Our crews wash ground-mounted solar rows by hand, with poles and hoses. We want a solar panel cleaning robot that spans one row of framed modules, drives itself along it and scrubs the glass wet.

1. Volume is 300 a year. It is a middle-priced product.
2. The modules are 1,640 mm long up the slope, with frames 35 mm deep and a lip 11 mm wide. Ten cells at 158 mm pitch lie centred between the lips. Gaps between modules reach 20 mm, and edges can be 10 mm out of line.
3. Rows are level along their length and tilt up to 30 degrees. Along both edges there is free room to 85 mm below the glass, 110 mm outward and 20 mm in under the frame.
4. It cleans all cells in one pass. Its weight may rest only within 70 mm of the modules' upper and lower edges.
5. It runs both ways at an adjustable speed, up to at least 15 m/min.
6. It works four hours on a charge. It is a 24 V machine, to suit our chargers.
7. Water comes by a 10 mm hose at 3 bar, and the mains can reach 6 bar. Use no more than 400 L/h.
8. It stops by itself at either end of the row and when it jams, and reports a jam to the operator. An emergency stop takes power off all drives. A snagged hose or a held end must not bend anything.
9. Two people lift it onto the row: 45 kg at most. Stored, it fits a rack 2,050 x 450 x 350 mm.
10. It works in rain and in sun that heats its parts to 70 C. Crews change the worn scrubbing part on site with hand tools.

## Design

**What the slope and the wet glass allow**

The 30 degree tilt settles the type of machine. A small crawler on the glass would need a friction of tan 30 = 0.58 to hold itself, and wet tyres give perhaps 0.22 to 0.3. So I build a bridge that hangs on the row's upper edge and needs its tyres only for travel. With a mass budget of 33 kg, the downhill pull is 33 x 9.81 x 0.5 = 162 N, and idle rollers on that edge carry it.

The tyres keep 33 x 9.81 x cos 30 = 280 N, so at a friction of 0.3 they pull 84 N. I need about 16 N for rolling, about 20 N for the brush (1.15 N m / 0.058 m) and an assumed 30 N for the hose, 66 N in all. At 0.22 the tyres give only 62 N and slip. Grip is the limit here, not motor power, so the robot has to notice slip. Its brush turns the way that pushes it along, and reverses with the wheels, which cuts the need to 16 + 30 = 46 N at most.

**The bridge**

Two drive plates stand 1,670 mm apart, joined by two 40 x 40 rails with centres 360 mm apart. The rails are 6063 aluminium. Their section is about 650 mm², so the pair weighs 650 x 1,670 x 2 x 2.7e-6 = 5.9 kg. The pieces of the whole machine add up to about 37 kg, so steel rails, 11 kg heavier, would break the 45 kg limit. The four solid corners alone give a rail 4 x 81 x 15.1² = 74,000 mm⁴. With 120 N at mid-span it sags 2.3 mm; a 30 mm profile of the same shape would sag about 7 mm.

That matters because the control case hangs between the rails, with its underside 125.5 mm above the glass and the bristle tips at 123. Set on top of the rails instead, the case would take the machine from 307 mm to over 380 mm, and the rack allows 350. The 2.5 mm gap, which is 1.5 mm at the brush's highest setting, stays open: the rails' sag takes part of it, and splayed bristles may touch the case. The gap under load has to be worked out, and the case made shallower if it closes.

**Drive and steering**

One motor with a shaft across the row would keep both ends in step, but could never correct a skew. I put a motor at each end, lying inward under a deck. One 06B chain drives both wheels of an end, which saves two motors. A 60 rpm, 5 N m planetary unit with 15 teeth driving 13 turns the 100 mm wheels at 69 rpm, or 21.7 m/min unloaded. Less 5% for the chain, it gives 4.1 N m, or 82 N an end, against 46 N needed for the whole machine.

The axles turn in pairs of 6002 bearings. Each housing reaches into the hollow of its wheel, so the tread's middle overhangs the nearer bearing by only 16 mm. The tyres are rubber cured onto aluminium hubs. Over a 20 mm gap a wheel drops 1 mm.

**What happens when the hose snags**

This is the worst load. At their current limit of 2.6 A the travel motors give 4.83 N m at the wheels, so the two ends pull 2 x 4.83 / 0.05 = 193 N. The brush, which pushes along, adds up to 1.8 / 0.058 = 31 N. The 224 N acts 865 mm from the hose's eye, which makes 194 N m of yaw. The bridge skews about 2.6 degrees and wedges on one roller at each end. The near rollers sit 88 mm off centre and the far ones 150 mm; skew over the span adds 78 mm, so the arm is 316 mm. That gives 613 N. The near roller, on the shorter arm, also takes about 60% of the downhill pull, 109 N at 37 kg, so 722 N in all. Where edges lie 10 mm out of line, only 2.5 mm of play is left: the bridge wedges at 0.6 degrees, the arm falls to 255 mm, and the near roller takes 224 x 865 / 255 + 113 = 873 N. I rate every roller at 800 N, so that case is missed. With the travel motors at 3.5 A, the brush motor's limit, it would be, even where the edges are in line, (260 + 31) x 865 / 316 + 109 = 906 N.

The frame meets the roller between the glass plane and 35 mm below it, and the plate's lower wall is 13.5 mm above the glass. So the pin sees up to 873 x 0.0485 = 42 N m. An 8 mm bar inside the plate is the nut of both guide bolts and spreads this along the wall. The plates are 3 mm S355, ordered in the cold-forming grade because they fold on a radius of one thickness. An angle welded into each corner closes the walls to a frame. I estimate 275 MPa at the far plate's lower bend relief, which a proof load must confirm. The module's own frame takes the same 873 N until the jam rule stops the drives.

The near rollers' axes are only 20 mm out from the plate, where their bar has to fit between the axle housings, so they stand only 176 mm apart. A 10 mm step is harder: a 75 mm roller with its 81 N share needs about 75 N of push to climb it, on top of the 46 N running pull, and the tyres have 84 N. So the robot steers over steps. The leading end slows or backs up until the bridge is square, and the roller levers it over. The plain far rollers stand 12.5 mm clear of the module, in slots, and stop drift on a level row.

**Scrubbing and wetting**

Disc brushes would need several drives to cover 1,580 mm of cells. One roller, 130 mm across and 1,605 mm long, needs one motor. Its 14:1 unit with 17 teeth on 13 gives 300 rpm and 1.15 N m. The axis is 58 mm above the glass, so the bristles press in 7 mm. A 40 x 2 tube with 3.5 kg on it sags about 0.7 mm, which the bristles hide. Each bearing sits on a slide that can drop 4 mm as the bristles wear. With both stubs drawn, the brush drops out of the finished frame.

Six fan nozzles of 0.75 L/min use 270 L/h at 3 bar. They stand 260 mm apart, and the last fan reaches about 25 mm past the far end of the cells. At a pitch of 240 mm it would end 2.5 x 20 = 50 mm sooner, about 25 mm short. The far end is the low one, so run-off would have to wet that strip, and on an untilted row it would stay nearly dry. The 1,380 mm pipe puts the water valve under the far deck. A hand reaches it from outside, under the right rail: between sensor arm and wheel the way in is about 95 mm wide and 161 mm high, and the handle lies 83 mm inside the rail's outer face. The emergency stop has to be pressed first, because tyre and brush turn within 70 mm of the handle.

**Knowing where it is**

Tyre speed says nothing when tyres slip. A sprung, undriven wheel on the module's far edge counts real travel, one pulse each 24 mm, and a gyro reads skew. No count while the tyres turn is a jam, and so is sustained high motor current; either drops both motor relays and is reported by radio.

At each corner an ultrasonic sensor looks down from 146 mm, 150 mm ahead of the wheel's axle. Half its spot, a module gap, two tooth counts and wet braking use about 130 mm by estimate. With the arms out the machine is 616 mm wide, so they fold under the rails to about 406 mm for the rack. A folded arm sees the tyre and blocks travel that way.

**Making, wiring and service**

At 300 a year I avoid casting tools. Sheet parts are laser cut and folded, round parts are turned, and rails and pipes are sawn from stock sections. Only the tyre has a mould. Motors, chains, bearings, brush sleeve, switches and sensors are bought.

Two harnesses run along the left rail to a sealed distributor at each end, with short plugged leads from there. The hose joins an elbow outside the far box and is tied to an M8 eye, which takes its drag. The end boxes drain rather than seal; the control case has a gasket and a membrane vent.

Both end boxes are built up on the bench, then bolted to the rails. Sensor arms and water pipe follow, then the brush, the wired case, lid, decks and covers, and last the hose's elbow. With an end cover off, a straight key reaches the brush slides.

**Check against the brief**

- Volume: suits these processes. Price: not costed.
- Row and free room: the rollers hang 74 mm below the glass, reach 12.5 mm under the frame and, at full drift, 100 mm outward, and the hose's elbow reaches 88 mm outward; met, against 85, 20 and 110 mm. The elbow turns the hose down 81 mm out; from a straight tail, which would reach 98 mm outward, it would bend beyond 110 mm. The elbow must be unscrewed before the far cover comes off, whose window it can't pass. The flanges catch only after 31 mm of lift. Crossing 10 mm steps: to be tested.
- All cells in one pass: missed at both ends of the row, where the brush, 150 mm behind the leading wheels, stops at least 120 mm short. Will the buyer's crews wash that by hand, or are run-out tracks wanted? The model has no tracks. Up the slope, met while the bridge is square, with 7.5 mm to spare at the near end and 17.5 mm at the far one. A module that lies 10 mm downhill leaves 7.5 mm of that, and drift of 12.5 mm on an untilted row leaves 5 mm, for a sleeve that shrinks in the cold. For this the bristles reach 15 mm further at the far end than at the near one, with gaps for the cross bolt's head and nut; with equal ends, up to 10 mm of the last cell would be left.
- Weight near the edges: the treads reach 47.5 mm in, and 47.5 + 12.5 = 60 mm at full drift, of the 70 mm allowed; met.
- Speed: 21.7 m/min unloaded; loaded speed and wet grip to be tested.
- Four hours at 24 V: 240 Wh / 55 W = 4.4 h; the 55 W is to be tested. At 1.15 N m the brush motor alone draws 53 W, which with 25 W for travel and 5 W for logic and relays makes 83 W and 2.9 h; missed there. The pack has to grow to at least 4 x 83 / 24 = 14 Ah; how much more its ageing takes, and whether that fits the case with cells that stand the heat, is to be worked out. The model below has only the 10 Ah pack, and its release waits for the larger one.
- Water: 6 x 0.75 x 60 = 270 L/h at 3 bar, and 270 x √2 = 382 L/h at 6 bar, against 400 L/h: met at 3 bar, but not shown at 6 bar, where 5% more from the nozzles' tolerance or wear breaks it. If they pass more, a pressure regulator has to be added; the model has none. Nozzles of 0.9 L/min would pass about 460 L/h at 6 bar. The real flow at 6 bar, and whether 270 L/h wets the glass enough, are to be tested. Strength at 6 bar: to be pressure tested.
- Row-end stop, jam stop and report: to be tested, the row-end stop on wet glass at full speed, because a brush that pushes lengthens the braking. Emergency stop: its contact opens both relay coils, so all three motors should lose supply; to be tested.
- Snag: with the travel motors limited to 2.6 A, (193 + 31) x 865 / 316 + 109 = 722 N at 37 kg, against the rated 800 N, but 873 N with edges 10 mm out of line; missed there. Before release the travel motors' current limit must come down, or rollers, pins and plates be made for more. Proof load on robot and module frame to be done.
- Mass: budget 33 kg, and adding up the pieces comes nearer 37 kg; both are under 45, to be weighed.
- Rack: 1,816 x 406 x 307 mm, in 2,050 x 450 x 350 mm; met.
- Heat: the rollers' 0.2 mm bearing press loses 0.15 mm by 70 C, and whether the 0.05 mm left outlasts tolerances and the acetal's creep is to be worked out; battery and electronics are to be tested. Common lithium cells are a fire risk when charged above 45 C or used above 60 C; the larger pack needs cells rated for use at 70 C, and until they are chosen this is missed. The pack's protection board blocks charging when its thermistor reads more than the cells' limit. Rain: to be tested.
- Brush change on site: met, with hand tools and an M6 puller, but the robot has to be lifted off the row, because the brush comes out downward.

design.py (build123d, millimetres) builds the pieces and their assembly, and ends with product, the parts list, where each made piece names the folder of its shop programs. Its other words: bodies: what moves as one, the first standing still; joins: how the copies of a body hold; joints: a tree, each at 0 in the pose drawn; stops: copies that meet at the end of a range; couples: gears, screws, belts and cables; rolls: how it runs on the floor; springs: their two ends; cables: drawn only; order: each copy with the way it comes from, and how far; show: about six seconds of the product at work; stands: false if it is held, hung or bolted down; along: threaded on before the wire is fixed; in_place: wound, tied or threaded where it sits; yearly: how many are made in a year; spec: the ratings, loads, sizes and flows of such a product; drives: what moves each axis. Part 1 of 4:

FILE: design.py
"""Solar panel cleaning robot: a bridge that spans one row of modules and sweeps it with a roller brush.

x runs along the row and y along the rails. Heights count from the glass, which lies as far above the floor
as the guide rollers hang over the module's edge.
"""
import math

from build123d import *


# ---------------------------------------------------------------- frame
SPAN = 1670  # between the two drive plates
SHEET = 1.5  # end covers, control case
TOP_SHEET = 2  # decks and lid, which hands press on
PLATE = 3  # drive plates and pipe hangers
SEAM = 0.4  # gap where two folded walls meet
EAR = 0.5  # a wall widens this far beyond its bend
RAIL = 40  # profile 40 x 40, groove 8
RAIL_X, RAIL_Z = 180, 181
RAIL_TOP, RAIL_BOTTOM = RAIL_Z + RAIL / 2, RAIL_Z - RAIL / 2
RAIL_CORNER, RAIL_EDGE = 2, 0.5  # radii
GROOVE, GROOVE_LIP, GROOVE_WIDE = 8.2, 3, 20.5
GROOVE_FLOOR, RAIL_WEB = 6.3, 1.5  # floor from the rail's axis; flank from its diagonal
CORNER_HOLE, CORNER_AT = 4.2, 15  # runs through each corner
CORNER_DEEP = (RAIL - GROOVE_WIDE) / 2
RAIL_CORE, RAIL_TAP = 6.8, 22  # core hole, and depth of its M8 thread
BRACKET, BRACKET_W, BRACKET_LEG, BRACKET_RIB = 40, 36, 5.5, 3
BRACKET_HOLE, BRACKET_SLOT = 20, 4  # the screws stand at the outer ends of its slots
SLOT_NUT_L, SLOT_NUT_END = 22, 8
LONG_NUT_L = 2 * BRACKET_HOLE  # an end bracket's nut butts on the plate, so that the rollers' pull can't slide it along the groove
MID_BRACKETS = ((-RAIL_X, -357), (RAIL_X, -332))  # mounting points beside the control box, each set by hand in its groove
TOP_SCREW_X = 165  # decks and lid are screwed into the rails' inner corners
TOP_W = 350  # decks and lid
DECK_L, DECK_INSET = 200, 9
CLEAR = {3: 3.4, 4: 4.5, 5: 5.5, 6: 6.6, 8: 9}  # clearance holes, ISO 273

# ---------------------------------------------------------------- end boxes
# In a box's own frame X runs across, Y is the height above the glass, and Z points outward from the plate's wheel side.
BOX_W, BOX_H, BOX_D, BOX_Z = 400, 200, 48, 10
BOX_Y = BOX_Z + BOX_H / 2
COVER_PLAY = 1  # a side, for the bends of both pans and their coats; the cover hangs on the plate's top
COVER_LIP, COVER_EAR, COVER_EAR_X = 15, 20, 165  # the cover's lower wall is short, and deeper at its ends
COVER_SLIDE, PEG_HOLE = 1.5, 7.5  # slots for the upper screws; the heads of the lower ones stand in the cover as pegs
FOAM, FOAM_SET = 3, 2  # gaskets and battery pads, free and squeezed
GASKET_W = 10
PLATE_W = BOX_W - 2 * (SHEET + COVER_PLAY)
PLATE_H = BOX_H - 2 * (SHEET + COVER_PLAY)
PLATE_D = BOX_D - SHEET - FOAM_SET
PLATE_TOP = BOX_Z + BOX_H - SHEET
PLATE_BOTTOM = PLATE_TOP - PLATE_H
PLATE_Y = PLATE_TOP - PLATE_H / 2
COVER_SCREW_Z, COVER_SCREW_TOP, COVER_SCREW_LOW = 38, 112, 186
ANGLE_LEG, ANGLE_L, ANGLE_Z = 15, 20, 6.5  # angles welded into its corners close a plate's walls to a frame, which leads the rollers' load up to the rails
DRAIN_D, DRAIN_X, DRAIN_Z = 5, 170, 18  # the boxes are drained, not sealed: their gaskets only shed the rain that creeps in on top

# ---------------------------------------------------------------- wheels and axles
WHEEL_D, WHEEL_W, WHEEL_X, WHEEL_GAP, TYRE_EDGE = 100, 55, 150, 6, 2
TYRE_INSET = 1  # the mould closes on the hub's rim
HUB_KNURL = 20
WHEEL_Y = WHEEL_D / 2
WHEEL_FACE, WHEEL_MIDDLE = -WHEEL_GAP - WHEEL_W, -WHEEL_GAP - WHEEL_W / 2
HUB_D, HUB_BORE, HUB_BOSS = 68, 60, 34
HUB_FRONT, HUB_WEB, HUB_BACK = -50, -34, -25  # faces of boss and web along the axle
HUB_HOLES, HUB_HOLE_D = 4, 9
HUB_HOLE_R = (HUB_BORE + HUB_BOSS) / 4
SHAFT, SLIDE, BEARING_PRESS = 15, 0.03, 0.01  # sliding seats are under size; the axles' bearing seats are over, to k6
LEAD = 0.5  # lead-in chamfers
DRAW = 0.5  # a shaft ends this far inside its hub, so that the end screw clamps
FLOAT = 0.1  # a fixed pin stands this far out of its bearings, so that its bolt clamps the pin alone
END_TAP = 14  # depth of the M6 end threads
END_WASHER_D, END_WASHER_T, END_SINK = 20, 5, 2.24 * 6  # thick, because it bridges the hub's bore; countersunk to ISO 10642
KEY, KEY_L, KEY_DEEP, KEYWAY_TOP = 5, 16, 3, 9.8  # DIN 6885 A
BEARING_D, BEARING_W, BEARING_RING = 32, 9, 20.4  # 6002-2RS
SPACER_D, SPACER_BORE, SPACER_L = 19, 15.1, 10
COLLAR_D, COLLAR_L = 19.5, 3  # bears on the inner ring only
LIP_D = 27  # bears on the outer ring only
CLIP_T, CLIP_GROOVE, CLIP_SLOT = 1.2, 33.7, 1.3  # DIN 472 for a bore of 32
STACK = 2 * BEARING_W + SPACER_L  # two bearings and their spacer
BEARING_Z = HUB_BACK + COLLAR_L
HOUSING_D, HOUSING_FLANGE, HOUSING_T, HOUSING_LIP, HOUSING_PCD = 40, 62, 7, 2, 52
PILOT_PLAY = 0.3  # round a pilot in a cut hole

# ---------------------------------------------------------------- chain drives
PITCH, CHAIN_ROLLER, CHAIN_INSIDE, CHAIN_LINK, CHAIN_PLATES = 9.525, 6.35, 5.72, 8.53, 10.7  # ISO 606 06B-1
CHAIN_H, CHAIN_OUTER_H, CHAIN_PIN, CHAIN_W = 8.26, 7.2, 3.28, 13.5
TOOTH_W, SPROCKET_L = 5.3, 20
AXLE_TEETH, TRAVEL_TEETH, SWEEP_TEETH, IDLER_TEETH = 13, 15, 17, 15  # axles and brush, travel motor, brush motor, idler
AXLE_SPROCKET_HUB, MOTOR_SPROCKET_HUB = 28, 34
SET_SCREW_Z = 10  # from the middle of the teeth
TRAVEL_LINKS, BRUSH_LINKS = 88, 44
SPROCKET_Z = BEARING_Z + STACK + SPACER_L
TRAVEL_PLANE = SPROCKET_Z + TOOTH_W / 2
AXLE_KEYS = ((HUB_FRONT + HUB_BACK) / 2, SPROCKET_Z + 1 + KEY_L / 2)
MOTOR_D, MOTOR_CAN, MOTOR_CAN_L, MOTOR_BOSS, MOTOR_BOSS_H, MOTOR_PCD, MOTOR_TAP = 56, 52, 92, 32, 4, 44, 10
MOTOR_SHAFT, MOTOR_SHAFT_L = 12, 32
MOTOR_KEY, MOTOR_KEY_DEEP, MOTOR_KEYWAY_TOP = 4, 2.5, 7.8  # DIN 6885 A
MOTOR_KEY_FLOOR, MOTOR_KEY_Z = MOTOR_SHAFT / 2 - MOTOR_KEY_DEEP, MOTOR_SHAFT_L - 1 - KEY_L / 2
MOTOR_OUTLET, MOTOR_OUTLET_Z = 34, 8  # the lead's sleeve, from the axis and from the rear end
TRAVEL_GEAR_L, BRUSH_GEAR_L = 61.5, 50  # 51:1 and 14:1
TRAVEL_MOTOR = (110, 152)
BRUSH_MOTOR_ANGLE = 135  # seen from the brush; the motor's slide moves this way
MOTOR_SLIDE, MOTOR_WINDOW = 8, MOTOR_D + 1
SLIDE_BODY, SLIDE_EAR, SLIDE_BOLTS = 74, 22, 84  # the slide is clamped on both sides of sprocket and chain
IDLER_X, IDLER_SLOT_Y, IDLER_SLIDE = 45, 119, 22  # the slot takes up 1.7% of chain wear
IDLER_BORE, IDLER_RING, IDLER_W = 10, 16.4, 9  # its bearing is a 6200-2RS
IDLER_FOOT, IDLER_FOOT_L, IDLER_COLLAR = 24, 7, 15
IDLER_SEAT = TRAVEL_PLANE - IDLER_W / 2
IDLER_END = IDLER_SEAT + IDLER_W + FLOAT

# ---------------------------------------------------------------- brush
BRUSH_D, BRUSH_L, BRUSH_NEAR, BRUSH_Y = 130, 1605, 795, 58  # from mid-span the bristles reach BRUSH_NEAR at the driven end, and 15 further at the low one
BRISTLE_GAP, BRISTLE_GAP_ANGLE = 19, 12  # length, and degrees to each side, of the gaps for the tail's cross bolt and its nut
BRUSH_ROWS, TUFT, TUFT_FLARE, TUFT_CROWN = 32, 2.8, 9, 0.6
SLEEVE_D, SLEEVE_SHORT, SLEEVE_NOTCH, SLEEVE_GROWTH = 48, 5, 10.4, 7  # held at the driven end, free to grow in the sun at the other
TUBE_D, TUBE_WALL = 40, 2
UNIT_BOLTS, UNIT_EAR, UNIT_BODY, UNIT_T, UNIT_H = 53, 14, 42, 6.5, 13  # oval flange unit KFL002
UNIT_RING, UNIT_RING_FROM, UNIT_RING_TO, UNIT_SCREW_Z, UNIT_SCREW_ANGLE = 22, 2, 18.5, 15.8, 55
# Each unit sits on a slide inside its box and reaches through a window. Two socket screws, turned from the open box, clamp the slide
BRUSH_SLIDE, BRUSH_RISE = 5, 1  # the brush is lowered in slots as it wears
BEARING_SLIDE_BODY, BEARING_SLIDE_EAR, BEARING_SLIDE_BOLTS, STUB_WINDOW = 64, 26, 100, 22  # it covers the window at every height
UNIT_WINDOW_Y, UNIT_WINDOW_PLAY = BRUSH_Y + BRUSH_RISE - BRUSH_SLIDE / 2, BRUSH_SLIDE + 3
UNIT_FACE, UNIT_GROOVE = PLATE - UNIT_RING_FROM, PLATE - UNIT_SCREW_Z  # the ring's outer face and its screw, along the stub
PLUG_GAP, PLUG_FLANGE = 1.5, 2  # with both stubs drawn, the brush drops out between its bearings
PLUG_L, PLUG_PLAY = 40, 0.25  # the plugs are bonded into the tube, and epoxy fills the play
RELIEF_D, RELIEF_W = 14.4, 5  # the ring screws bite into a groove, so that their burr stays under the stubs' seats
TUBE_END = PLATE - UNIT_RING_TO - PLUG_GAP - PLUG_FLANGE
TUBE_L = SPAN + 2 * TUBE_END
CROSS_BOLT, CROSS_HOLE = 10, 6.2  # from the tube's end
BRUSH_SPROCKET_Z, TAIL_GRIP = 18, 15  # the stubs reach into the boxes
BRUSH_PLANE = BRUSH_SPROCKET_Z + SPROCKET_L - TOOTH_W / 2
BRUSH_KEY = BRUSH_SPROCKET_Z + 1 + KEY_L / 2

# ---------------------------------------------------------------- guide rollers
ROLLER_X, ROLLER_OUT = 88, 20
ROLLER_D, ROLLER_FLANGE, ROLLER_FLANGE_T, ROLLER_TOP, ROLLER_H, ROLLER_EDGE = 75, 100, 8, 6, 80, 1.5
FAR_ROLLER_D, FAR_ROLLER_H = 60, 52  # plain rollers beside the other edge keep the robot on a level row
FAR_ROLLER_X = WHEEL_X  # on this base a bridge that is held at one end skews 2.6 degrees at most, and bears on its rollers with an arm of 316
FAR_ROLLER_OUT, FAR_ROLLER_SLIDE = 30, 8  # set in slots, 12.5 clear of the module, which leaves room for edges 10 out of line
ROLLER_LIP, ROLLER_SEAT, ROLLER_HOLLOW = 2, 33, 40
ROLLER_PRESS = 0.2  # acetal outgrows the rings by 0.003 a kelvin, and grips them up to 80 C
ROLLER_BEARING = ROLLER_TOP - ROLLER_LIP
PIN_FOOT, PIN_PILOT, PIN_PILOT_L, PIN_BORE = 24, 12, 2.5, 8.5
SHIELD_D, SHIELD_T, SHIELD_GAP = 32, 2, 1  # the pin's shield sheds water past the upper bearing
PIN_END = ROLLER_BEARING - STACK - SPACER_L - FLOAT
BAR_T = 8  # a bar is the nut of both guide bolts; it spreads their leverage along the plate's lower wall
BAR_L, BAR_W, BAR_OUT = 220, 30, 25
FAR_BAR_L, FAR_BAR_W, FAR_BAR_OUT = 330, 25, 26.5  # it passes outside the axle housings, and also holds count arm and hose eye
WEAR_STRIP = (150, 15, 1)  # the slack run of the chain lies on it

# ---------------------------------------------------------------- count wheel
# Under the far box a spring presses an undriven wheel on the module's edge with 5 N. It turns only while the robot really moves.
# There X runs across, Y points outward and Z downward from the plate's lower wall.
COUNT_X, COUNT_ARM_L, COUNT_ARM_W, COUNT_ARM_T = -5, 90, 20, 8
COUNT_IN, COUNT_SWING, COUNT_ON_EDGE = 16, 21, 8  # degrees: inward at its stop; its whole swing, 32 at the wheel; its swing on a true edge
COUNT_STOP_R, COUNT_TAIL, COUNT_TAIL_W = 22, 38, 34  # a second pin stands in a hole of the arm's tail
COUNT_WHEEL_D, COUNT_WHEEL_W = 60, 9
TARGETS, TARGET_R, TARGET_H = 8, 22, 3.5  # steel screw heads give a pulse each 24 of travel
COUNT_SENSOR, COUNT_SPOT, COUNT_SENSOR_HOLES, COUNT_GAP = (30, 10, 6), 5, (11, 20), 1  # its face from its front end, its screws from its face
COUNT_SENSOR_X = COUNT_ARM_L - TARGET_R
COUNT_LEAD_X, COUNT_LEAD_HOLE = 33, 12  # the sensor is threaded through the arm, and its lead rises there
GROMMET_BORE, GROMMET_FLANGE, GROMMET_PRESS = 9, 15, 0.4
BUSH_BORE, BUSH_D, BUSH_L, BUSH_FLANGE, BUSH_T = 10, 12, 7, 18, 1
COUNT_PLAY, COUNT_FLOAT = 0.1, 0.5  # round the pins, and along them
COUNT_FOOT, COUNT_FOOT_L = 16, COUNT_SENSOR[2] + COUNT_GAP + TARGET_H
COUNT_PIN_L = COUNT_FOOT_L + COUNT_FLOAT + COUNT_WHEEL_W
COUNT_ARM_Z = COUNT_PIN_L - BUSH_T - COUNT_ARM_T
SPRING_LEVER, SPRING_LOBE, SPRING_POST, POST_D, POST_Z = 16, 8, (-70, 22), 5, 32  # it is hooked on two screws, whose heads begin at POST_Z
SPRING_WIRE, SPRING_D, SPRING_COILS, SPRING_FREE = 1.2, 10, 23, 44  # its lengths count inside the hooks; it pulls with 25 to 32 N

# ---------------------------------------------------------------- control box
CASE_W, CASE_L, CASE_H, CASE_Y = 314, 394, 77, -160
CASE_Z = RAIL_TOP + SHEET - CASE_H
CASE_RETURN = 12  # end walls are folded inward under the gasket
CORNER_BEAD = 7  # sealant in the case's corners
LID_STOP_D = 8  # the lid screws clamp on rings in the gasket
LID_Z = RAIL_TOP + SHEET + FOAM_SET
LID_L, LID_RELIEF, LID_SCREW_PITCH = 400, 1, 168
LID_FOLDS = ((-1, LID_Z - CASE_Z), (1, 17))  # an apron over the case's front; at the rear a drip lip that keeps the lid flat on its gasket
CONTROL_Y, CONTROL_PITCH = -145, 75  # from the lid's middle
BUTTON_THREAD, BUTTON_HOLE, BUTTON_TRAVEL, BUTTON_BARREL = 22, 22.3, 4, 13  # IEC 60947-5-1, 22 mm
CONTACTS_W, CONTACTS_DEEP, TERMINAL_X, TERMINAL_Z = 30, 45, 7, 38
POT_HOLE, POT_SHAFT_L, POT_LUG_PITCH, POT_LUG_Y, POT_LUG_Z = 7.3, 15, 5, 17.5, -3.5
KNOB_D, KNOB_H, KNOB_GAP = 22, 13.5, 0.5
BATTERY_L, BATTERY_W, BATTERY_H, BATTERY_Y = 200, 90, 50, -50
STRAP_L, STRAP_FOOT, STRAP_STUD_X = 120, 18, 45
STRAP_TAB_W, STRAP_TAB_H = 30, 22  # a tab folds down over each end of the pack
SIDE_PAD, SIDE_PAD_Z = (26, 12), 41  # foam on the strap's walls and tabs takes up the pack's tolerance
STRAP_H = BATTERY_H + 2 * FOAM_SET + SHEET
STRAP_W = BATTERY_W + 2 * (FOAM_SET + SHEET)
STRAP_END = (BATTERY_L + SHEET) / 2 + FOAM_SET
STRAP_STUD_Y = STRAP_W / 2 + STRAP_FOOT / 2 + 1
STRAP_STUDS = [(sx * STRAP_STUD_X, sy * STRAP_STUD_Y) for sx in (-1, 1) for sy in (-1, 1)]
BOARD_W, BOARD_L, BOARD_T, BOARD_Y, BOARD_INSET, BOARD_HOLE, BOARD_CORNER, STANDOFF = 160, 100, 1.6, 75, 5, 3.2, 3, 8
BOARD_SCREWS = [(k * (BOARD_W / 2 - BOARD_INSET), s * (BOARD_L / 2 - BOARD_INSET)) for k in (-1, 0, 1) for s in (-1, 1)]
EDGES = ("Near left edge", "Far left edge", "Near right edge", "Far right edge")
# Sockets on the board: ways, contact pitch, place
SOCKETS = {"Battery": (4, 4.2, (-58, -39)), "Charger": (2, 3, (-71, -20)), "Panel": (8, 3, (20, -41)), "Near": (8, 3, (-56, 41)), "Far": (6, 3, (-16, 41)),
           **{name: (4, 3, (x, 41)) for name, x in zip(EDGES, (18, 32, 60, 46))}}
SOCKET_H, PLUG_H = 10, 18
BRIDGE_XS, BRIDGE_Y = (-66, -46, -20), 24  # near, brush and far motor
HEAT_PAD = (70, 20, 7)  # leads the bridges' heat into the case's floor
RADIO_SOCKET = (61, 4)  # the aerial's lead clips onto the radio module here
# Entries in the rear wall: across, height above the case's bottom
NEAR_GLAND, FAR_GLAND, EDGE_GLANDS = (-120, 51), (-85, 44), [(s * x, 16) for s in (-1, 1) for x in (135, 108)]
CHARGE_SOCKET, AERIAL, VENT = (125, 45), (60, 50), (0, 50)
LARGE_GLAND, SMALL_GLAND = (16, 19, 23), (12, 15, 21)  # thread, spanner size, height; EN 62444
CHARGE_THREAD, AERIAL_THREAD, VENT_THREAD, ENTRY_PLAY = 16, 6, 12, 0.3

# ---------------------------------------------------------------- sensors, wiring, water
# At each corner an ultrasonic row-end sensor looks square at the glass, 146 below it, so that water and the cells' colour don't matter.
# For work its arm is swung out to a stop and clamped. The spot then runs 150 ahead of the wheel; half its width, a gap between modules,
# two tooth counts and braking on wet glass take 130. Only an echo from 110 to 180 lets the robot go that way: the row's end, a broken lead
# and an arm that is still folded under the rail, where it sees the tyre, all stop it
EDGE_Y, EDGE_REACH, EDGE_SWING, EDGE_ARM_W = 665, 120, 90, 24
EDGE_STOP, EDGE_STOP_D, EDGE_HORN = 20, 12, 23  # two horns of the arm meet a spacer, whose screw also fixes their common slot nut
EDGE_SENSOR, EDGE_NOSE, EDGE_EYE, EDGE_SLEEVE = (36, 20, 12), 8, 12, 4  # its transducer lies EDGE_NOSE behind its front end
EDGE_STUDS, EDGE_CLIP = (-12, -23), (55, 3)  # from the transducer; the stud of the lead's clip, from the pivot
THUMB_D, THUMB_H, THUMB_L, THUMB_KNURL = 24, 5, 12, 69  # DIN 653 M6
TOOTH_SENSOR_X, TOOTH_SENSOR_L, TOOTH_BRACKET_X = -127, 40, -108
TOOTH_BRACKET_W, TOOTH_BRACKET_L, TOOTH_BRACKET_H, TOOTH_BRACKET_HOLES = 20, 34, 26, (13, 26)
JUNCTION, JUNCTION_Y, JUNCTION_SCREW, PORT_PITCH, PORT_PLUG = (104, 30, 22), 182, 45, 24, 32
REAR_PORT, REAR_PORT_HOLE, REAR_PLUG_Z, REAR_PLUG_L = 8, 11, 12, 22
HARNESS_D, MOTOR_LEAD_D, SENSOR_LEAD_D, WIRE_D = 7, 5, 3, 1.8
CABLE_CLIPS, CLIP_EYE = (236, 458, 700), 4.5  # the third is under the deck
STRIP_L, STRIP_T, STRIP_BARB = 60, 0.8, 0.5  # black cover strips shut the grooves in which cables lie
HARNESS_STRIPS, LEAD_STRIPS = (-400, -500, -600, -700), (-560, -240, -60, 270, 420, 560)
P_CLIP_T, P_CLIP_W, P_CLIP_SCREW, P_CLIP_END, P_CLIP_HOLE = 1.2, 10, 9.5, 14.5, 4.4  # nylon P-clip for a sensor's lead
P_CLIP_LEGS, P_CLIP_EYE = 2 * P_CLIP_T + 0.2, P_CLIP_T + SENSOR_LEAD_D / 2
TOOTH_LEAD_X, TOOTH_LEAD_Y = -75, 108  # the tooth sensor's lead lies on the plate, 4.7 under the chain's pins
TOOTH_CLIPS = ((TOOTH_LEAD_X, 72, 180), (TOOTH_LEAD_X, 92, 180), (-18, TOOTH_LEAD_Y, 90))  # place, and the way to the screw; one on each side of the chain
COUNT_RISER_X = -68  # the count sensor's lead rises on the far plate's wheel side
COUNT_CLIPS = [(COUNT_RISER_X, y, 0) for y in (30, 95, 160)]
PIPE_D, PIPE_WALL, PIPE_L, PIPE_TAP = 20, 5, 1380, 15
PIPE_Y, PIPE_Z = 0, 111  # inside the frame, under the control case
G_QUARTER, G_PITCH = 13.157, 1.337  # ISO 228 G1/4
NOZZLES, NOZZLE_PITCH, NOZZLE_TILT, NOZZLE_THREAD = 6, 260, 35, 5  # aimed where the brush meets the glass
NOZZLE_YS = [(k - (NOZZLES - 1) / 2) * NOZZLE_PITCH for k in range(NOZZLES)]
HANGER_YS, HANGER_W, HANGER_FOOT, HANGER_OUT, HANGER_H = (-500, 200, 500), 25, 12, 50, 53  # under the right rail
BAND_T, BAND_W, LINER_T, BAND_SCREW = 1, 15, 1.8, 19
PIPE_OUT = PIPE_D / 2 + LINER_T + BAND_T
PIPE_X = RAIL_X - HANGER_OUT - PIPE_OUT
VALVE_L, VALVE_THREAD, SEAL_T = 42, 9, 1.5
VALVE_Y = PIPE_Y + (PIPE_L + VALVE_L) / 2 - VALVE_THREAD
INLET_PIPE_L = SPAN / 2 - (VALVE_Y + VALVE_L / 2 - VALVE_THREAD)  # from the valve to the far plate
INLET_L, INLET_THREAD, INLET_HOLE, INLET_WINDOW = 50, 12, 13.5, 26  # the inlet clamps that plate and passes its cover
HOSE_TAIL_L, HOSE_TURN, HOSE_ELBOW = 31, 14, 7  # an elbow turns the hose down outside the box, clear of wheels and brush; its tail's axis from the shoulder, its radius
EYE_X = -97  # it is tied to an eye under the far box, which takes its drag
EYE_THREAD_L, EYE_COLLAR, EYE_COLLAR_H, EYE_OUTSIDE, EYE_INSIDE = 13, 20, 6, 36, 20  # DIN 580 M8

# ---------------------------------------------------------------- standard parts
WASHER_T = 1.6  # M6
WIDE_WASHER_T = 2  # M8
THIN_NUT_T = 2.5  # M5
CLINCH_HOLE, STANDOFF_HOLE, STUD_HOLE = {4: 5.4, 6: 8.7}, 4.2, 4
LOW = (Align.CENTER, Align.CENTER, Align.MIN)
HIGH = (Align.CENTER, Align.CENTER, Align.MAX)


# ================================================================ chain layout
def pitch_radius(teeth):
    return PITCH / 2 / math.sin(math.pi / teeth)


def polar(centre, radius, angle):
    return (centre[0] + radius * math.cos(angle), centre[1] + radius * math.sin(angle))


def chain_path(wheels):
    """For wheels (centre, teeth, sense) in the chain's order: where it meets each, its wrap there and the free run after it, both in pitches."""
    runs = []
    for (a, na, sa), (b, nb, sb) in zip(wheels, wheels[1:] + wheels[:1]):
        step, apart = sa * pitch_radius(na) - sb * pitch_radius(nb), math.dist(a, b)
        runs.append((math.atan2(b[1] - a[1], b[0] - a[0]) + math.asin(step / apart), math.sqrt(apart**2 - step**2) / PITCH))
    return [(runs[k - 1][0] - sense * math.pi / 2, sense * (runs[k][0] - runs[k - 1][0]) % math.tau * teeth / math.tau, runs[k][1])
            for k, (_, teeth, sense) in enumerate(wheels)]


def tensioned(wheels_at, slack, tight, links):
    """The setting, between slack and tight, at which a chain of so many links is taut."""
    for _ in range(40):
        middle = (slack + tight) / 2
        if sum(wrap + run for _, wrap, run in chain_path(wheels_at(middle))) < links:
            slack = middle
        else:
            tight = middle
    return middle


def chain_pins(wheels):
    """Each pin's place, and for each wheel the angle of a tooth gap."""
    pins, gaps, start = [], [], 0
    for (centre, teeth, sense), (meets, wrap, run) in zip(wheels, chain_path(wheels)):
        radius, step = pitch_radius(teeth), sense * math.tau / teeth
        gaps.append(math.degrees(meets + (math.ceil(start) - start) * step))
        leaves = meets + wrap * step
        for k in range(math.ceil(start), math.ceil(start + wrap + run - 1e-6)):
            along = k - start
            pins.append(polar(centre, radius, meets + along * step) if along < wrap else
                        polar(polar(centre, radius, leaves), (along - wrap) * PITCH, leaves + sense * math.pi / 2))
        start += wrap + run
    return pins, gaps


def travel_wheels(idler_y):
    return [((WHEEL_X, WHEEL_Y), AXLE_TEETH, 1), (TRAVEL_MOTOR, TRAVEL_TEETH, 1), ((IDLER_X, idler_y), IDLER_TEETH, -1), ((-WHEEL_X, WHEEL_Y), AXLE_TEETH, 1)]


def brush_wheels(distance):
    return [((0, BRUSH_Y), AXLE_TEETH, 1), (polar((0, BRUSH_Y), distance, math.radians(BRUSH_MOTOR_ANGLE)), SWEEP_TEETH, 1)]


IDLER_Y = tensioned(travel_wheels, IDLER_SLOT_Y + IDLER_SLIDE / 2, IDLER_SLOT_Y - IDLER_SLIDE / 2, TRAVEL_LINKS)
BRUSH_WHEELS = brush_wheels(tensioned(brush_wheels, 100, 200, BRUSH_LINKS))
BRUSH_MOTOR = BRUSH_WHEELS[1][0]
TRAVEL_PINS, TRAVEL_GAPS = chain_pins(travel_wheels(IDLER_Y))
BRUSH_PINS, BRUSH_GAPS = chain_pins(BRUSH_WHEELS)


# ================================================================ shared sketches and bodies
def bolt_circle(centre, diameter):
    return [polar(centre, diameter / 2, math.radians(45 + 90 * k)) for k in range(4)]


def quarter_turns(points):
    """The points, and the same turned by one, two and three right angles; a third value is a corner radius."""
    turned = []
    for _ in range(4):
        turned.append(points)
        points = [(-y, x, *rest) for x, y, *rest in points]
    return turned


def outline(points):
    """A face through corner points (x, y) or (x, y, radius)."""
    with BuildSketch() as face:
        Polygon(*[p[:2] for p in points], align=None)
        for radius in sorted({p[2] for p in points if len(p) > 2}):
            corners = [p[:2] for p in points if p[2:] == (radius,)]
            fillet([v for v in face.vertices() if any(math.dist((v.X, v.Y), c) < 1e-6 for c in corners)], radius)
    return face.sketch


def half_section(points):
    """The face (radius, z) that is revolved about Z."""
    return Plane.XZ * outline(points)


def strip(points, thickness):
    """The section of a sheet folded at right angles along the corner points of its middle, on an inside radius of one thickness."""
    with BuildSketch() as section:
        with BuildLine():
            middle = FilletPolyline(*points, radius=1.5 * thickness)
            offset(middle, thickness / 2, kind=Kind.INTERSECTION)
        make_face()
        for end, before in ((points[0], points[1]), (points[-1], points[-2])):
            heading = math.degrees(math.atan2(end[1] - before[1], end[0] - before[0]))
            with Locations(Location(end, heading)):
                Rectangle(thickness, 1.5 * thickness, align=(Align.MIN, Align.CENTER), mode=Mode.SUBTRACT)
    return section.sketch


def pan(width, height, depth, t):
    """A sheet with four walls folded up; the walls along X lap the ends of those along Y."""
    bend = 2 * t
    with BuildPart() as folded:
        for plane, across, along in ((Plane.XZ, width, height), (Plane.YZ, height, width)):
            side = (across - t) / 2
            extrude(plane * strip([(-side, depth), (-side, t / 2), (side, t / 2), (side, depth)], t), amount=along / 2 - bend, both=True)
        with BuildSketch(Plane.XY.offset(bend + EAR)):
            with GridLocations(0, height - t, 1, 2):
                Rectangle(width, t)
            with GridLocations(width - t, 0, 2, 1):
                Rectangle(t, height - 2 * (t + SEAM))
        extrude(amount=depth - bend - EAR)
    return folded.part


def hexagon(flats):
    with BuildSketch() as face:
        RegularPolygon(flats / 2, 6, major_radius=False)
    return face.sketch


def opening(diameter, slide=0):
    """A round hole, or a slot along Y."""
    with BuildSketch() as hole:
        if slide:
            SlotCenterToCenter(slide, diameter, rotation=90)
        else:
            Circle(diameter / 2)
    return hole.sketch


def oval(body, ear, centres):
    """A disc with two ears on the X axis, joined by their tangents."""
    lean = math.acos((body - ear) / centres)
    quarter = [polar((centres / 2, 0), ear / 2, lean), polar((0, 0), body / 2, lean)]
    half = quarter + [(-x, y) for x, y in quarter[::-1]]
    with BuildSketch() as face:
        Polygon(*half, *[(x, -y) for x, y in half[::-1]], align=None)
        with GridLocations(centres, 0, 2, 1):
            Circle(ear / 2)
        Circle(body / 2)
    return face.sketch


def keyway_at(z, width=KEY, floor=SHAFT / 2 - KEY_DEEP):
    """The outline of a shaft's keyway, on its floor, facing +X."""
    with BuildSketch(Plane((floor, 0, z), x_dir=(0, 0, 1), z_dir=(1, 0, 0))) as slot:
        SlotOverall(KEY_L, width)
    return slot.sketch


# ================================================================ frame
def rail_section():
    """Outline of the profile, and the centres of its corner holes."""
    face, lip, knee = RAIL / 2, RAIL / 2 - GROOVE_LIP, GROOVE_WIDE / 2 + RAIL_WEB
    flank = [(face, GROOVE / 2), (lip, GROOVE / 2), (lip, GROOVE_WIDE / 2), (knee, GROOVE_WIDE / 2), (GROOVE_FLOOR, GROOVE_FLOOR - RAIL_WEB)]
    side = [(x, -y, RAIL_EDGE) for x, y in flank] + [(x, y, RAIL_EDGE) for x, y in flank[::-1]] + [(face, face, RAIL_CORNER)]
    return sum(quarter_turns(side), []), sum(quarter_turns([(CORNER_AT, CORNER_AT)]), [])


DECK_SCREW_YS = [s * (SPAN / 2 - y) for s in (-1, 1) for y in (DECK_INSET, DECK_L - DECK_INSET)]
LID_SCREWS = [(s * TOP_SCREW_X, k * LID_SCREW_PITCH) for s in (-1, 1) for k in (-1, 0, 1)]
CASE_SCREWS = [(s * TOP_SCREW_X, k * LID_SCREW_PITCH / 2) for s in (-1, 1) for k in (-1, 1)]  # they hold the case while the lid is off; their heads lie in the gasket
FLANGE_SCREWS = [(*at, 4) for at in LID_SCREWS] + [(*at, 3) for at in CASE_SCREWS]  # through the case's flanges, with their sizes


def rail_holes(side):
    """Place and size of the threads in the top of the left (-1) or right (1) rail."""
    holes = [(y, 4) for y in DECK_SCREW_YS] + [(CASE_Y + y, size) for x, y, size in FLANGE_SCREWS if x > 0]
    return [(side * (TOP_SCREW_X - RAIL_X), y, size) for y, size in holes]


def rail(side):
    rim, corners = rail_section()
    with BuildPart() as bar:
        with BuildSketch(Plane.XZ):
            add(outline(rim))
            with Locations(*corners):
                Circle(CORNER_HOLE / 2, mode=Mode.SUBTRACT)
            Circle(RAIL_CORE / 2, mode=Mode.SUBTRACT)
        extrude(amount=SPAN / 2, both=True)
        with BuildSketch(Plane.XZ.offset(SPAN / 2), Plane.XZ.offset(RAIL_TAP - SPAN / 2)):
            Circle(8 / 2)
        extrude(amount=-RAIL_TAP, mode=Mode.SUBTRACT)
        for x, y, size in rail_holes(side):
            with Locations((x, y, RAIL / 2)):
                Cylinder(size / 2, CORNER_DEEP + 1, align=HIGH, mode=Mode.SUBTRACT)
    return bar.part


def make_left_rail():
    return rail(-1)


def make_right_rail():
    return rail(1)


def make_deck():
    with BuildPart() as deck:
        with BuildSketch():
            RectangleRounded(TOP_W, DECK_L, 2)
            with GridLocations(2 * TOP_SCREW_X, DECK_L - 2 * DECK_INSET, 2, 2):
                Circle(CLEAR[4] / 2, mode=Mode.SUBTRACT)
        extrude(amount=TOP_SHEET)
    return deck.part


def make_corner_bracket():
    with BuildPart() as bracket:
        extrude(outline([(0, 0), (BRACKET, 0), (BRACKET, BRACKET_LEG), (BRACKET_LEG, BRACKET), (0, BRACKET)]), amount=BRACKET_W / 2, both=True)
        with BuildSketch():
            with Locations((BRACKET_LEG, BRACKET_LEG)):
                Rectangle(BRACKET, BRACKET, align=Align.MIN)
        extrude(amount=BRACKET_W / 2 - BRACKET_RIB, both=True, mode=Mode.SUBTRACT)
        with BuildSketch(Plane.XZ, Plane.YZ):
            with Locations((BRACKET_HOLE - BRACKET_SLOT / 2, 0)):
                SlotCenterToCenter(BRACKET_SLOT, CLEAR[6])
        extrude(amount=BRACKET_LEG, both=True, mode=Mode.SUBTRACT)
    return bracket.part


def slot_nut(start, length, holes):
    with BuildPart() as nut:
        half = [(4.35, -6.4), (6.75, -4), (6.75, 0), (3.9, 0), (3.9, 1.2)]
        extrude(Plane.YZ.offset(start) * outline(half + [(-y, z) for y, z in half[::-1]]), amount=length, dir=(1, 0, 0))
        with Locations(*[(x, 0) for x in holes]):
            Hole(6 / 2)
    return nut.part


def make_slot_nut():
    return slot_nut(-SLOT_NUT_END, SLOT_NUT_L, [0])


def make_long_slot_nut():
    return slot_nut(-LONG_NUT_L / 2, LONG_NUT_L, [0])


def make_twin_slot_nut():
    return slot_nut(-(LONG_NUT_L + EDGE_STOP) / 2, LONG_NUT_L, [0, -EDGE_STOP])


def make_groove_strip():
    """Its face lies flush with the rail's, on z = 0; two barbed legs spring behind the groove's lips."""
    side, lip, toe = GROOVE / 2, -GROOVE_LIP, -GROOVE_LIP - 1.5
    half = [(side, 0), (side, lip), (side + STRIP_BARB, lip), (side - STRIP_BARB, toe), (side - STRIP_T, toe), (side - STRIP_T, -STRIP_T)]
    with BuildPart() as cover:
        extrude(Plane.YZ * outline(half + [(-y, z) for y, z in half[::-1]]), amount=STRIP_L / 2, both=True)
    return cover.part


def make_lead_clip():
    """Its lower leg lies on z = 0, the lead runs along Y, the screw stands at +X."""
    loop, knee, leg = P_CLIP_EYE - P_CLIP_T / 2, 1 + P_CLIP_T / 2, P_CLIP_LEGS - P_CLIP_T / 2  # to the middle of the band
    fall = math.asin((P_CLIP_EYE - leg - knee) / (loop + knee))
    foot = (loop + knee) * math.cos(fall)
    with BuildPart() as band:
        with BuildLine(Plane.XZ) as path:
            Line((P_CLIP_END, P_CLIP_T / 2), (0, P_CLIP_T / 2))
            CenterArc((0, P_CLIP_EYE), loop, -90, -270 - math.degrees(fall))
            CenterArc((foot, leg + knee), knee, 180 - math.degrees(fall), 90 + math.degrees(fall))
            Line((foot, leg), (P_CLIP_END, leg))
        with BuildSketch(Plane((P_CLIP_END, 0, P_CLIP_T / 2), x_dir=(0, 1, 0), z_dir=(-1, 0, 0))):
            Rectangle(P_CLIP_W, P_CLIP_T)
        sweep(path=path.line)
        with Locations((P_CLIP_SCREW, 0)):
            Hole(P_CLIP_HOLE / 2)
        fillet(band.edges().filter_by(Axis.Z).group_by(Axis.X)[-1], 0.4 * P_CLIP_W)
    return band.part


def make_cable_clip():
    with BuildPart() as clip:
        with BuildSketch(Plane.YZ):
            half = [(7, -GROOVE_LIP - 2), (7, -GROOVE_LIP), (3.9, -GROOVE_LIP), (3.9, 0), (5.5, 0), (5.5, 9, 2), (2, 10.5), (2, 16, 1)]
            add(outline(half + [(-p[0], *p[1:]) for p in half[::-1]]))
            with Locations((0, CLIP_EYE)):
                Circle(HARNESS_D / 2 + 0.1, mode=Mode.SUBTRACT)
        extrude(amount=3.5, both=True)
    return clip.part


# ================================================================ end boxes
HOUSING_SCREWS = [p for s in (1, -1) for p in bolt_circle((s * WHEEL_X, WHEEL_Y), HOUSING_PCD)]
TOOTH_SCREWS = [(TOOTH_BRACKET_X + x, WHEEL_Y) for x in TOOTH_BRACKET_HOLES]
JUNCTION_SCREWS = [(s * JUNCTION_SCREW, JUNCTION_Y) for s in (-1, 1)]
COVER_SCREWS = [(s * x, side) for x, side in ((COVER_SCREW_TOP, 1), (COVER_SCREW_LOW, -1)) for s in (-1, 1)]  # X, and 1 on top or -1 below
SLIDE_NUTS = [polar(BRUSH_MOTOR, SLIDE_BOLTS / 2, math.radians(BRUSH_MOTOR_ANGLE + s * 90)) for s in (-1, 1)]
BEARING_SLIDE_NUTS = [(s * BEARING_SLIDE_BOLTS / 2, UNIT_WINDOW_Y) for s in (-1, 1)]
# Screws that pass the far plate's lower wall into its bar: X, Z and size
FAR_BAR_SCREWS = [(EYE_X, FAR_ROLLER_OUT, 8), (COUNT_X, FAR_ROLLER_OUT, 6), (COUNT_X - COUNT_STOP_R, FAR_ROLLER_OUT, 6), (*SPRING_POST, POST_D)]


def plate_threads(near):
    """Place and size of the threads for tooth sensor bracket, distributor and lead clips."""
    clips = [polar((x, y), P_CLIP_SCREW, math.radians(angle)) for x, y, angle in [*TOOTH_CLIPS, *([] if near else COUNT_CLIPS)]]
    return [(at, 3) for at in TOOTH_SCREWS + JUNCTION_SCREWS] + [(at, 4) for at in clips]


def plate_cutouts(near):
    """What the laser cuts out of a drive plate's flat face."""
    with BuildSketch() as cuts:
        with Locations((-WHEEL_X, WHEEL_Y), (WHEEL_X, WHEEL_Y)):
            Circle((HOUSING_D + PILOT_PLAY) / 2)
        with Locations(*HOUSING_SCREWS, *bolt_circle(TRAVEL_MOTOR, MOTOR_PCD)):
            Circle(CLEAR[5] / 2)
        with Locations(TRAVEL_MOTOR):
            Circle((MOTOR_BOSS + PILOT_PLAY) / 2)
        with Locations((-RAIL_X, RAIL_Z), (RAIL_X, RAIL_Z)):
            Circle(CLEAR[8] / 2)
        with Locations((-RAIL_X, RAIL_BOTTOM - BRACKET_HOLE), (RAIL_X, RAIL_BOTTOM - BRACKET_HOLE), *BEARING_SLIDE_NUTS):
            Circle(CLINCH_HOLE[6] / 2)
        with Locations((0, JUNCTION_Y)):
            Circle(REAR_PORT_HOLE / 2)
        with Locations((IDLER_X, IDLER_SLOT_Y)):
            SlotCenterToCenter(IDLER_SLIDE, CLEAR[6], rotation=90)
        with Locations((0, UNIT_WINDOW_Y)):
            add(oval(UNIT_BODY + UNIT_WINDOW_PLAY, UNIT_EAR + UNIT_WINDOW_PLAY, UNIT_BOLTS))
        if near:
            with Locations(BRUSH_MOTOR):
                SlotCenterToCenter(MOTOR_SLIDE, MOTOR_WINDOW, rotation=BRUSH_MOTOR_ANGLE)
            with Locations(*SLIDE_NUTS):
                Circle(CLINCH_HOLE[6] / 2)
        else:
            with Locations((-PIPE_X, PIPE_Z)):
                Circle(INLET_HOLE / 2)
    return cuts.sketch


def wall_holes(near):
    """X, wall (1 upper, -1 lower), Z and outline of a drive plate's holes for cover nuts, drains, guide pins and the far bar's screws."""
    across, out, slide = (ROLLER_X, ROLLER_OUT, 0) if near else (FAR_ROLLER_X, FAR_ROLLER_OUT, FAR_ROLLER_SLIDE)
    holes = [(x, side, COVER_SCREW_Z, opening(CLINCH_HOLE[4])) for x, side in COVER_SCREWS]
    holes += [(s * DRAIN_X, -1, DRAIN_Z, opening(DRAIN_D)) for s in (-1, 1)]
    holes += [(s * across, -1, out, opening(PIN_PILOT + PILOT_PLAY, slide)) for s in (-1, 1)]
    return holes if near else holes + [(x, -1, z, opening(CLEAR[size], slide)) for x, z, size in FAR_BAR_SCREWS]


def drive_plate(near):
    with BuildPart() as plate:
        with Locations((0, PLATE_Y)):
            add(pan(PLATE_W, PLATE_H, PLATE_D, PLATE))
        extrude(plate_cutouts(near), amount=PLATE, mode=Mode.SUBTRACT)
        for at, size in plate_threads(near):
            with Locations(at):
                Cylinder(size / 2, PLATE, align=LOW, mode=Mode.SUBTRACT)
        for x, side, z, hole in wall_holes(near):
            extrude(Location((x, PLATE_Y + side * PLATE_H / 2, z), (90, 0, 0)) * hole, amount=PLATE, both=True, mode=Mode.SUBTRACT)
    return plate.part


def make_near_plate():
    return drive_plate(True)


def make_far_plate():
    return drive_plate(False)


def make_corner_angle():
    with BuildPart() as angle:
        extrude(outline([(0, 0), (ANGLE_LEG, 0), (ANGLE_LEG, PLATE), (PLATE, PLATE), (PLATE, ANGLE_LEG), (0, ANGLE_LEG)]), amount=ANGLE_L)
    return angle.part


def make_motor_slide():
    """It carries the brush motor, and moves along Y to tension the chain."""
    with BuildPart() as slide:
        with BuildSketch():
            add(oval(SLIDE_BODY, SLIDE_EAR, SLIDE_BOLTS))
            Circle((MOTOR_BOSS + PILOT_PLAY) / 2, mode=Mode.SUBTRACT)
            with PolarLocations(MOTOR_PCD / 2, 4):
                Circle(CLEAR[5] / 2, mode=Mode.SUBTRACT)
            with GridLocations(SLIDE_BOLTS, 0, 2, 1):
                add(opening(CLEAR[6], MOTOR_SLIDE), mode=Mode.SUBTRACT)
        extrude(amount=PLATE)
    return slide.part


def make_bearing_slide():
    """It carries a flange unit of the brush, and moves along Y to set its height."""
    with BuildPart() as slide:
        with BuildSketch():
            add(oval(BEARING_SLIDE_BODY, BEARING_SLIDE_EAR, BEARING_SLIDE_BOLTS))
            Circle(STUB_WINDOW / 2, mode=Mode.SUBTRACT)
            with GridLocations(UNIT_BOLTS, 0, 2, 1):
                Circle(CLINCH_HOLE[6] / 2, mode=Mode.SUBTRACT)
            with GridLocations(BEARING_SLIDE_BOLTS, 0, 2, 1):
                add(opening(CLEAR[6], BRUSH_SLIDE), mode=Mode.SUBTRACT)
        extrude(amount=PLATE)
    return slide.part


COVER_HOLES = [(x, side, opening(CLEAR[4], COVER_SLIDE) if side > 0 else opening(PEG_HOLE)) for x, side in COVER_SCREWS]
COVER_WINDOW = (PIPE_X, PIPE_Z - BOX_Y)


def make_end_cover():
    with BuildPart() as cover:
        add(pan(BOX_W, BOX_H, BOX_D, SHEET))
        for width, depth in ((BOX_W, COVER_EAR), (2 * COVER_EAR_X, COVER_LIP)):  # the lower wall stops short of the guide pins
            with Locations((0, -BOX_H / 2, depth)):
                Box(width, 2 * SHEET, BOX_D, align=LOW, mode=Mode.SUBTRACT)
        for x, side, hole in COVER_HOLES:
            extrude(Location((x, side * BOX_H / 2, BOX_D - COVER_SCREW_Z), (90, 0, 0)) * hole, amount=SHEET, both=True, mode=Mode.SUBTRACT)
    return cover.part

def make_far_cover():
    with BuildPart() as cover:
        add(make_end_cover())
        with Locations((0, -BOX_H / 2)):  # between its ears it leaves room for guide pins, count arm and hose eye
            Box(2 * COVER_EAR_X, 2 * (2 * SHEET + EAR), BOX_D, align=LOW, mode=Mode.SUBTRACT)
        with Locations(COVER_WINDOW):
            Cylinder(INLET_WINDOW / 2, SHEET, align=LOW, mode=Mode.SUBTRACT)
    return cover.part


def make_cover_gasket():
    with BuildPart() as gasket:
        with BuildSketch():
            RectangleRounded(PLATE_W - SHEET, PLATE_H - SHEET, 2)
            RectangleRounded(PLATE_W - 2 * GASKET_W, PLATE_H - 2 * GASKET_W, 4, mode=Mode.SUBTRACT)
        extrude(amount=FOAM)
    return gasket.part


# ================================================================ wheels and axles
def turned_hub():
    rim, inside, bore, back = HUB_D / 2, HUB_BORE / 2, SHAFT / 2, -WHEEL_GAP
    with BuildPart() as hub:
        revolve(half_section([(bore + LEAD, HUB_BACK), (bore, HUB_BACK - LEAD), (bore, HUB_FRONT + LEAD), (bore + LEAD, HUB_FRONT), (inside, HUB_FRONT),
                              (inside, WHEEL_FACE + LEAD), (inside + LEAD, WHEEL_FACE), (rim, WHEEL_FACE), (rim, back), (inside + LEAD, back),
                              (inside, back - LEAD), (inside, HUB_BACK, 0.4)]), Axis.Z)
    return hub.part


def make_wheel_hub():
    with BuildPart() as hub:
        add(turned_hub())
        with BuildSketch(Plane.XY.offset(HUB_WEB)):
            Circle(HUB_BORE / 2)
            Circle(HUB_BOSS / 2, mode=Mode.SUBTRACT)
        extrude(amount=HUB_FRONT - HUB_WEB, mode=Mode.SUBTRACT)
        with PolarLocations(HUB_HOLE_R, HUB_HOLES, 45):
            Hole(HUB_HOLE_D / 2)
        with Locations((KEYWAY_TOP / 2, 0, 0)):
            Box(KEYWAY_TOP, KEY, -WHEEL_FACE, align=HIGH, mode=Mode.SUBTRACT)
    return hub.part


def make_tyre():
    front, back = TYRE_INSET - WHEEL_W / 2, WHEEL_W / 2 - TYRE_INSET
    with BuildPart() as tyre:
        revolve(half_section([(HUB_D / 2, front), (WHEEL_D / 2, front, TYRE_EDGE), (WHEEL_D / 2, back, TYRE_EDGE), (HUB_D / 2, back)]), Axis.Z)
    return tyre.part


AXLE_FROM, AXLE_TO = HUB_FRONT + DRAW, SPROCKET_Z + SPROCKET_L - DRAW


def make_axle():
    seat, keyed, collar = (SHAFT + BEARING_PRESS) / 2, (SHAFT - SLIDE) / 2, COLLAR_D / 2
    with BuildPart() as axle:
        revolve(half_section([(0, AXLE_FROM), (keyed - LEAD, AXLE_FROM), (keyed, AXLE_FROM + LEAD), (keyed, HUB_BACK), (collar, HUB_BACK), (collar, BEARING_Z),
                              (seat, BEARING_Z), (seat, BEARING_Z + STACK), (keyed, BEARING_Z + STACK + 1), (keyed, AXLE_TO - LEAD), (keyed - LEAD, AXLE_TO), (0, AXLE_TO)]), Axis.Z)
        with Locations((0, 0, AXLE_TO), Location((0, 0, AXLE_FROM), (180, 0, 0))):
            add(end_thread(), mode=Mode.SUBTRACT)
        for z in AXLE_KEYS:
            extrude(keyway_at(z), amount=KEY, mode=Mode.SUBTRACT)
    return axle.part


END_DRILL = END_TAP + 3


def end_thread():
    """An M6 thread in a shaft's end, with the drilled hole under it."""
    with BuildPart() as hole:
        revolve(half_section([(0, 0), (0, -END_DRILL - 0.9), (2.5, -END_DRILL), (2.5, -END_TAP), (3, -END_TAP), (3, 0)]), Axis.Z)
    return hole.part


def make_end_washer():
    bore, rim, sink, top = CLEAR[6] / 2, END_WASHER_D / 2, END_SINK / 2, END_WASHER_T
    with BuildPart() as washer:
        revolve(half_section([(bore, 0), (rim, 0), (rim, top - LEAD), (rim - LEAD, top), (sink, top), (bore, top - sink + bore)]), Axis.Z)
    return washer.part


def make_axle_housing():
    seat, body, flange, lip, groove = BEARING_D / 2, HOUSING_D / 2, HOUSING_FLANGE / 2, LIP_D / 2, CLIP_GROOVE / 2
    nose, clip, top = BEARING_Z - HOUSING_LIP, BEARING_Z + STACK, PLATE + HOUSING_T
    with BuildPart() as housing:
        revolve(half_section([(lip, nose), (body - 2 * LEAD, nose), (body, nose + 2 * LEAD), (body, PLATE), (flange - LEAD, PLATE), (flange, PLATE + LEAD),
                              (flange, top - LEAD), (flange - LEAD, top), (seat + LEAD, top), (seat, top - LEAD), (seat, clip + CLIP_SLOT), (groove, clip + CLIP_SLOT),
                              (groove, clip), (seat, clip), (seat, BEARING_Z), (lip, BEARING_Z)]), Axis.Z)
        with PolarLocations(HOUSING_PCD / 2, 4, 45):
            Hole(5 / 2)
    return housing.part


def make_spacer():
    with BuildPart() as spacer:
        Cylinder(SPACER_D / 2, SPACER_L, align=LOW)
        Hole(SPACER_BORE / 2)
        chamfer(spacer.edges().filter_by(GeomType.CIRCLE), 0.3)
    return spacer.part


def make_idler_pin():
    foot, collar, seat, bore, end = IDLER_FOOT / 2, IDLER_COLLAR / 2, IDLER_BORE / 2, CLEAR[6] / 2, IDLER_END
    with BuildPart() as pin:
        revolve(half_section([(bore, PLATE), (foot, PLATE), (foot, PLATE + IDLER_FOOT_L - LEAD), (foot - LEAD, PLATE + IDLER_FOOT_L), (collar, PLATE + IDLER_FOOT_L),
                              (collar, IDLER_SEAT), (seat, IDLER_SEAT), (seat, end - 0.3), (seat - 0.3, end), (bore, end)]), Axis.Z)
    return pin.part


# ================================================================ guide rollers
def roller(outside):
    """The outside runs from the bottom up. Both bearings go in from below, against a lip."""
    seat, groove, hollow = (BEARING_D - ROLLER_PRESS) / 2, CLIP_GROOVE / 2, ROLLER_HOLLOW / 2
    bottom, clip, mouth = outside[0][1], ROLLER_BEARING - STACK, ROLLER_BEARING - ROLLER_SEAT
    with BuildPart() as body:
        revolve(half_section([(hollow + LEAD, bottom), *[(*corner, ROLLER_EDGE) for corner in outside], (LIP_D / 2, ROLLER_TOP), (LIP_D / 2, ROLLER_BEARING),
                              (seat, ROLLER_BEARING), (seat, clip), (groove, clip), (groove, clip - CLIP_SLOT), (seat, clip - CLIP_SLOT), (seat, mouth + LEAD),
                              (seat + LEAD, mouth), (hollow, mouth), (hollow, bottom + LEAD)]), Axis.Z)
    return body.part


def make_guide_roller():
    barrel, flange, bottom = ROLLER_D / 2, ROLLER_FLANGE / 2, ROLLER_TOP - ROLLER_H
    return roller([(flange, bottom), (flange, bottom + ROLLER_FLANGE_T), (barrel, bottom + ROLLER_FLANGE_T), (barrel, ROLLER_TOP)])


def make_far_roller():
    return roller([(FAR_ROLLER_D / 2, ROLLER_TOP - FAR_ROLLER_H), (FAR_ROLLER_D / 2, ROLLER_TOP)])


SHIELD_Z = ROLLER_TOP + SHIELD_GAP


def make_guide_pin():
    seat, collar, shield, foot, pilot, bore = SHAFT / 2, COLLAR_D / 2, SHIELD_D / 2, PIN_FOOT / 2, PIN_PILOT / 2, PIN_BORE / 2
    end, roof, top = PIN_END, SHIELD_Z + SHIELD_T, PLATE_BOTTOM + PIN_PILOT_L
    with BuildPart() as pin:
        revolve(half_section([(bore, end), (seat - LEAD, end), (seat, end + LEAD), (seat, ROLLER_BEARING), (collar, ROLLER_BEARING), (collar, SHIELD_Z),
                              (shield, SHIELD_Z), (shield, roof - LEAD), (shield - LEAD, roof), (foot, roof), (foot, PLATE_BOTTOM), (pilot, PLATE_BOTTOM),
                              (pilot, top - LEAD), (pilot - LEAD, top), (bore, top)]), Axis.Z)
    return pin.part


BAR_HOLES = [(s * ROLLER_X, ROLLER_OUT - BAR_OUT, 8) for s in (-1, 1)]  # Y points outward
FAR_BAR_HOLES = [(-x, z - FAR_BAR_OUT, size) for x, z, size in [(s * FAR_ROLLER_X, FAR_ROLLER_OUT, 8) for s in (-1, 1)] + FAR_BAR_SCREWS]


def tapped_bar(length, width, holes):
    with BuildPart() as bar:
        Box(length, width, BAR_T, align=LOW)
        for x, y, size in holes:
            with Locations((x, y)):
                Hole(size / 2)
    return bar.part


def make_guide_bar():
    return tapped_bar(BAR_L, BAR_W, BAR_HOLES)


def make_far_guide_bar():
    return tapped_bar(FAR_BAR_L, FAR_BAR_W, FAR_BAR_HOLES)


def make_pad(size):
    with BuildPart() as pad:
        Box(*size, align=LOW)
    return pad.part


# ================================================================ count wheel
COUNT_SEAT = BUSH_BORE - COUNT_PLAY
COUNT_THREADS = [((COUNT_ARM_L, 0), 6), ((0, -SPRING_LEVER), POST_D), *[((COUNT_SENSOR_X - x, 0), 3) for x in COUNT_SENSOR_HOLES]]
TARGET_PLACES = [polar((0, 0), TARGET_R, k * math.tau / TARGETS) for k in range(TARGETS)]
SPRING_ENDS = (polar((COUNT_X, FAR_ROLLER_OUT), SPRING_LEVER, math.radians(-90 - COUNT_IN)), SPRING_POST)
SPRING_L = math.dist(*SPRING_ENDS) + POST_D  # the hooks bear on the far sides of their posts


def count_arm_blank():
    """The pivot lies at the origin and the wheel toward +X. The hole in the tail lets it swing just so far round the stop pin."""
    side, tip, half = COUNT_ARM_W / 2, COUNT_ARM_L + COUNT_ARM_W / 2, math.radians(COUNT_SWING / 2)
    stop = polar((0, 0), COUNT_STOP_R * math.cos(half), math.radians(180 + COUNT_IN) - half)
    with BuildSketch() as blank:
        add(outline([(tip, -side, 8), (tip, side, 8), (-COUNT_TAIL, stop[1] + COUNT_TAIL_W / 2, 14), (-COUNT_TAIL, stop[1] - COUNT_TAIL_W / 2, 14),
                     (SPRING_LOBE, -SPRING_LEVER - SPRING_LOBE, 8), (COUNT_ARM_W, -side, 8)]))
        with Locations(stop):
            Circle(COUNT_SEAT / 2 + COUNT_STOP_R * math.sin(half), mode=Mode.SUBTRACT)
    return blank.sketch


def make_count_arm():
    with BuildPart() as arm:
        extrude(count_arm_blank(), amount=COUNT_ARM_T)
        for at, size in [((0, 0), BUSH_D), ((COUNT_LEAD_X, 0), COUNT_LEAD_HOLE), *COUNT_THREADS]:
            with Locations(at):
                Hole(size / 2)
    return arm.part


def make_count_pin():
    """Three alike: the arm's pivot, its stop and the wheel's axle."""
    bore, foot, seat = CLEAR[6] / 2, COUNT_FOOT / 2, COUNT_SEAT / 2
    with BuildPart() as pin:
        revolve(half_section([(bore, 0), (foot, 0), (foot, COUNT_FOOT_L - LEAD), (foot - LEAD, COUNT_FOOT_L), (seat, COUNT_FOOT_L), (seat, COUNT_PIN_L - 0.3),
                              (seat - 0.3, COUNT_PIN_L), (bore, COUNT_PIN_L)]), Axis.Z)
    return pin.part


def turned_count_wheel():
    with BuildPart() as wheel:
        Cylinder(COUNT_WHEEL_D / 2, COUNT_WHEEL_W, align=LOW)
        chamfer(wheel.edges().filter_by(GeomType.CIRCLE), 2 * LEAD)
        Hole(BUSH_BORE / 2)
    return wheel.part


def make_count_wheel():
    with BuildPart() as wheel:
        add(turned_count_wheel())
        with Locations(*TARGET_PLACES):
            Hole(5 / 2)
    return wheel.part
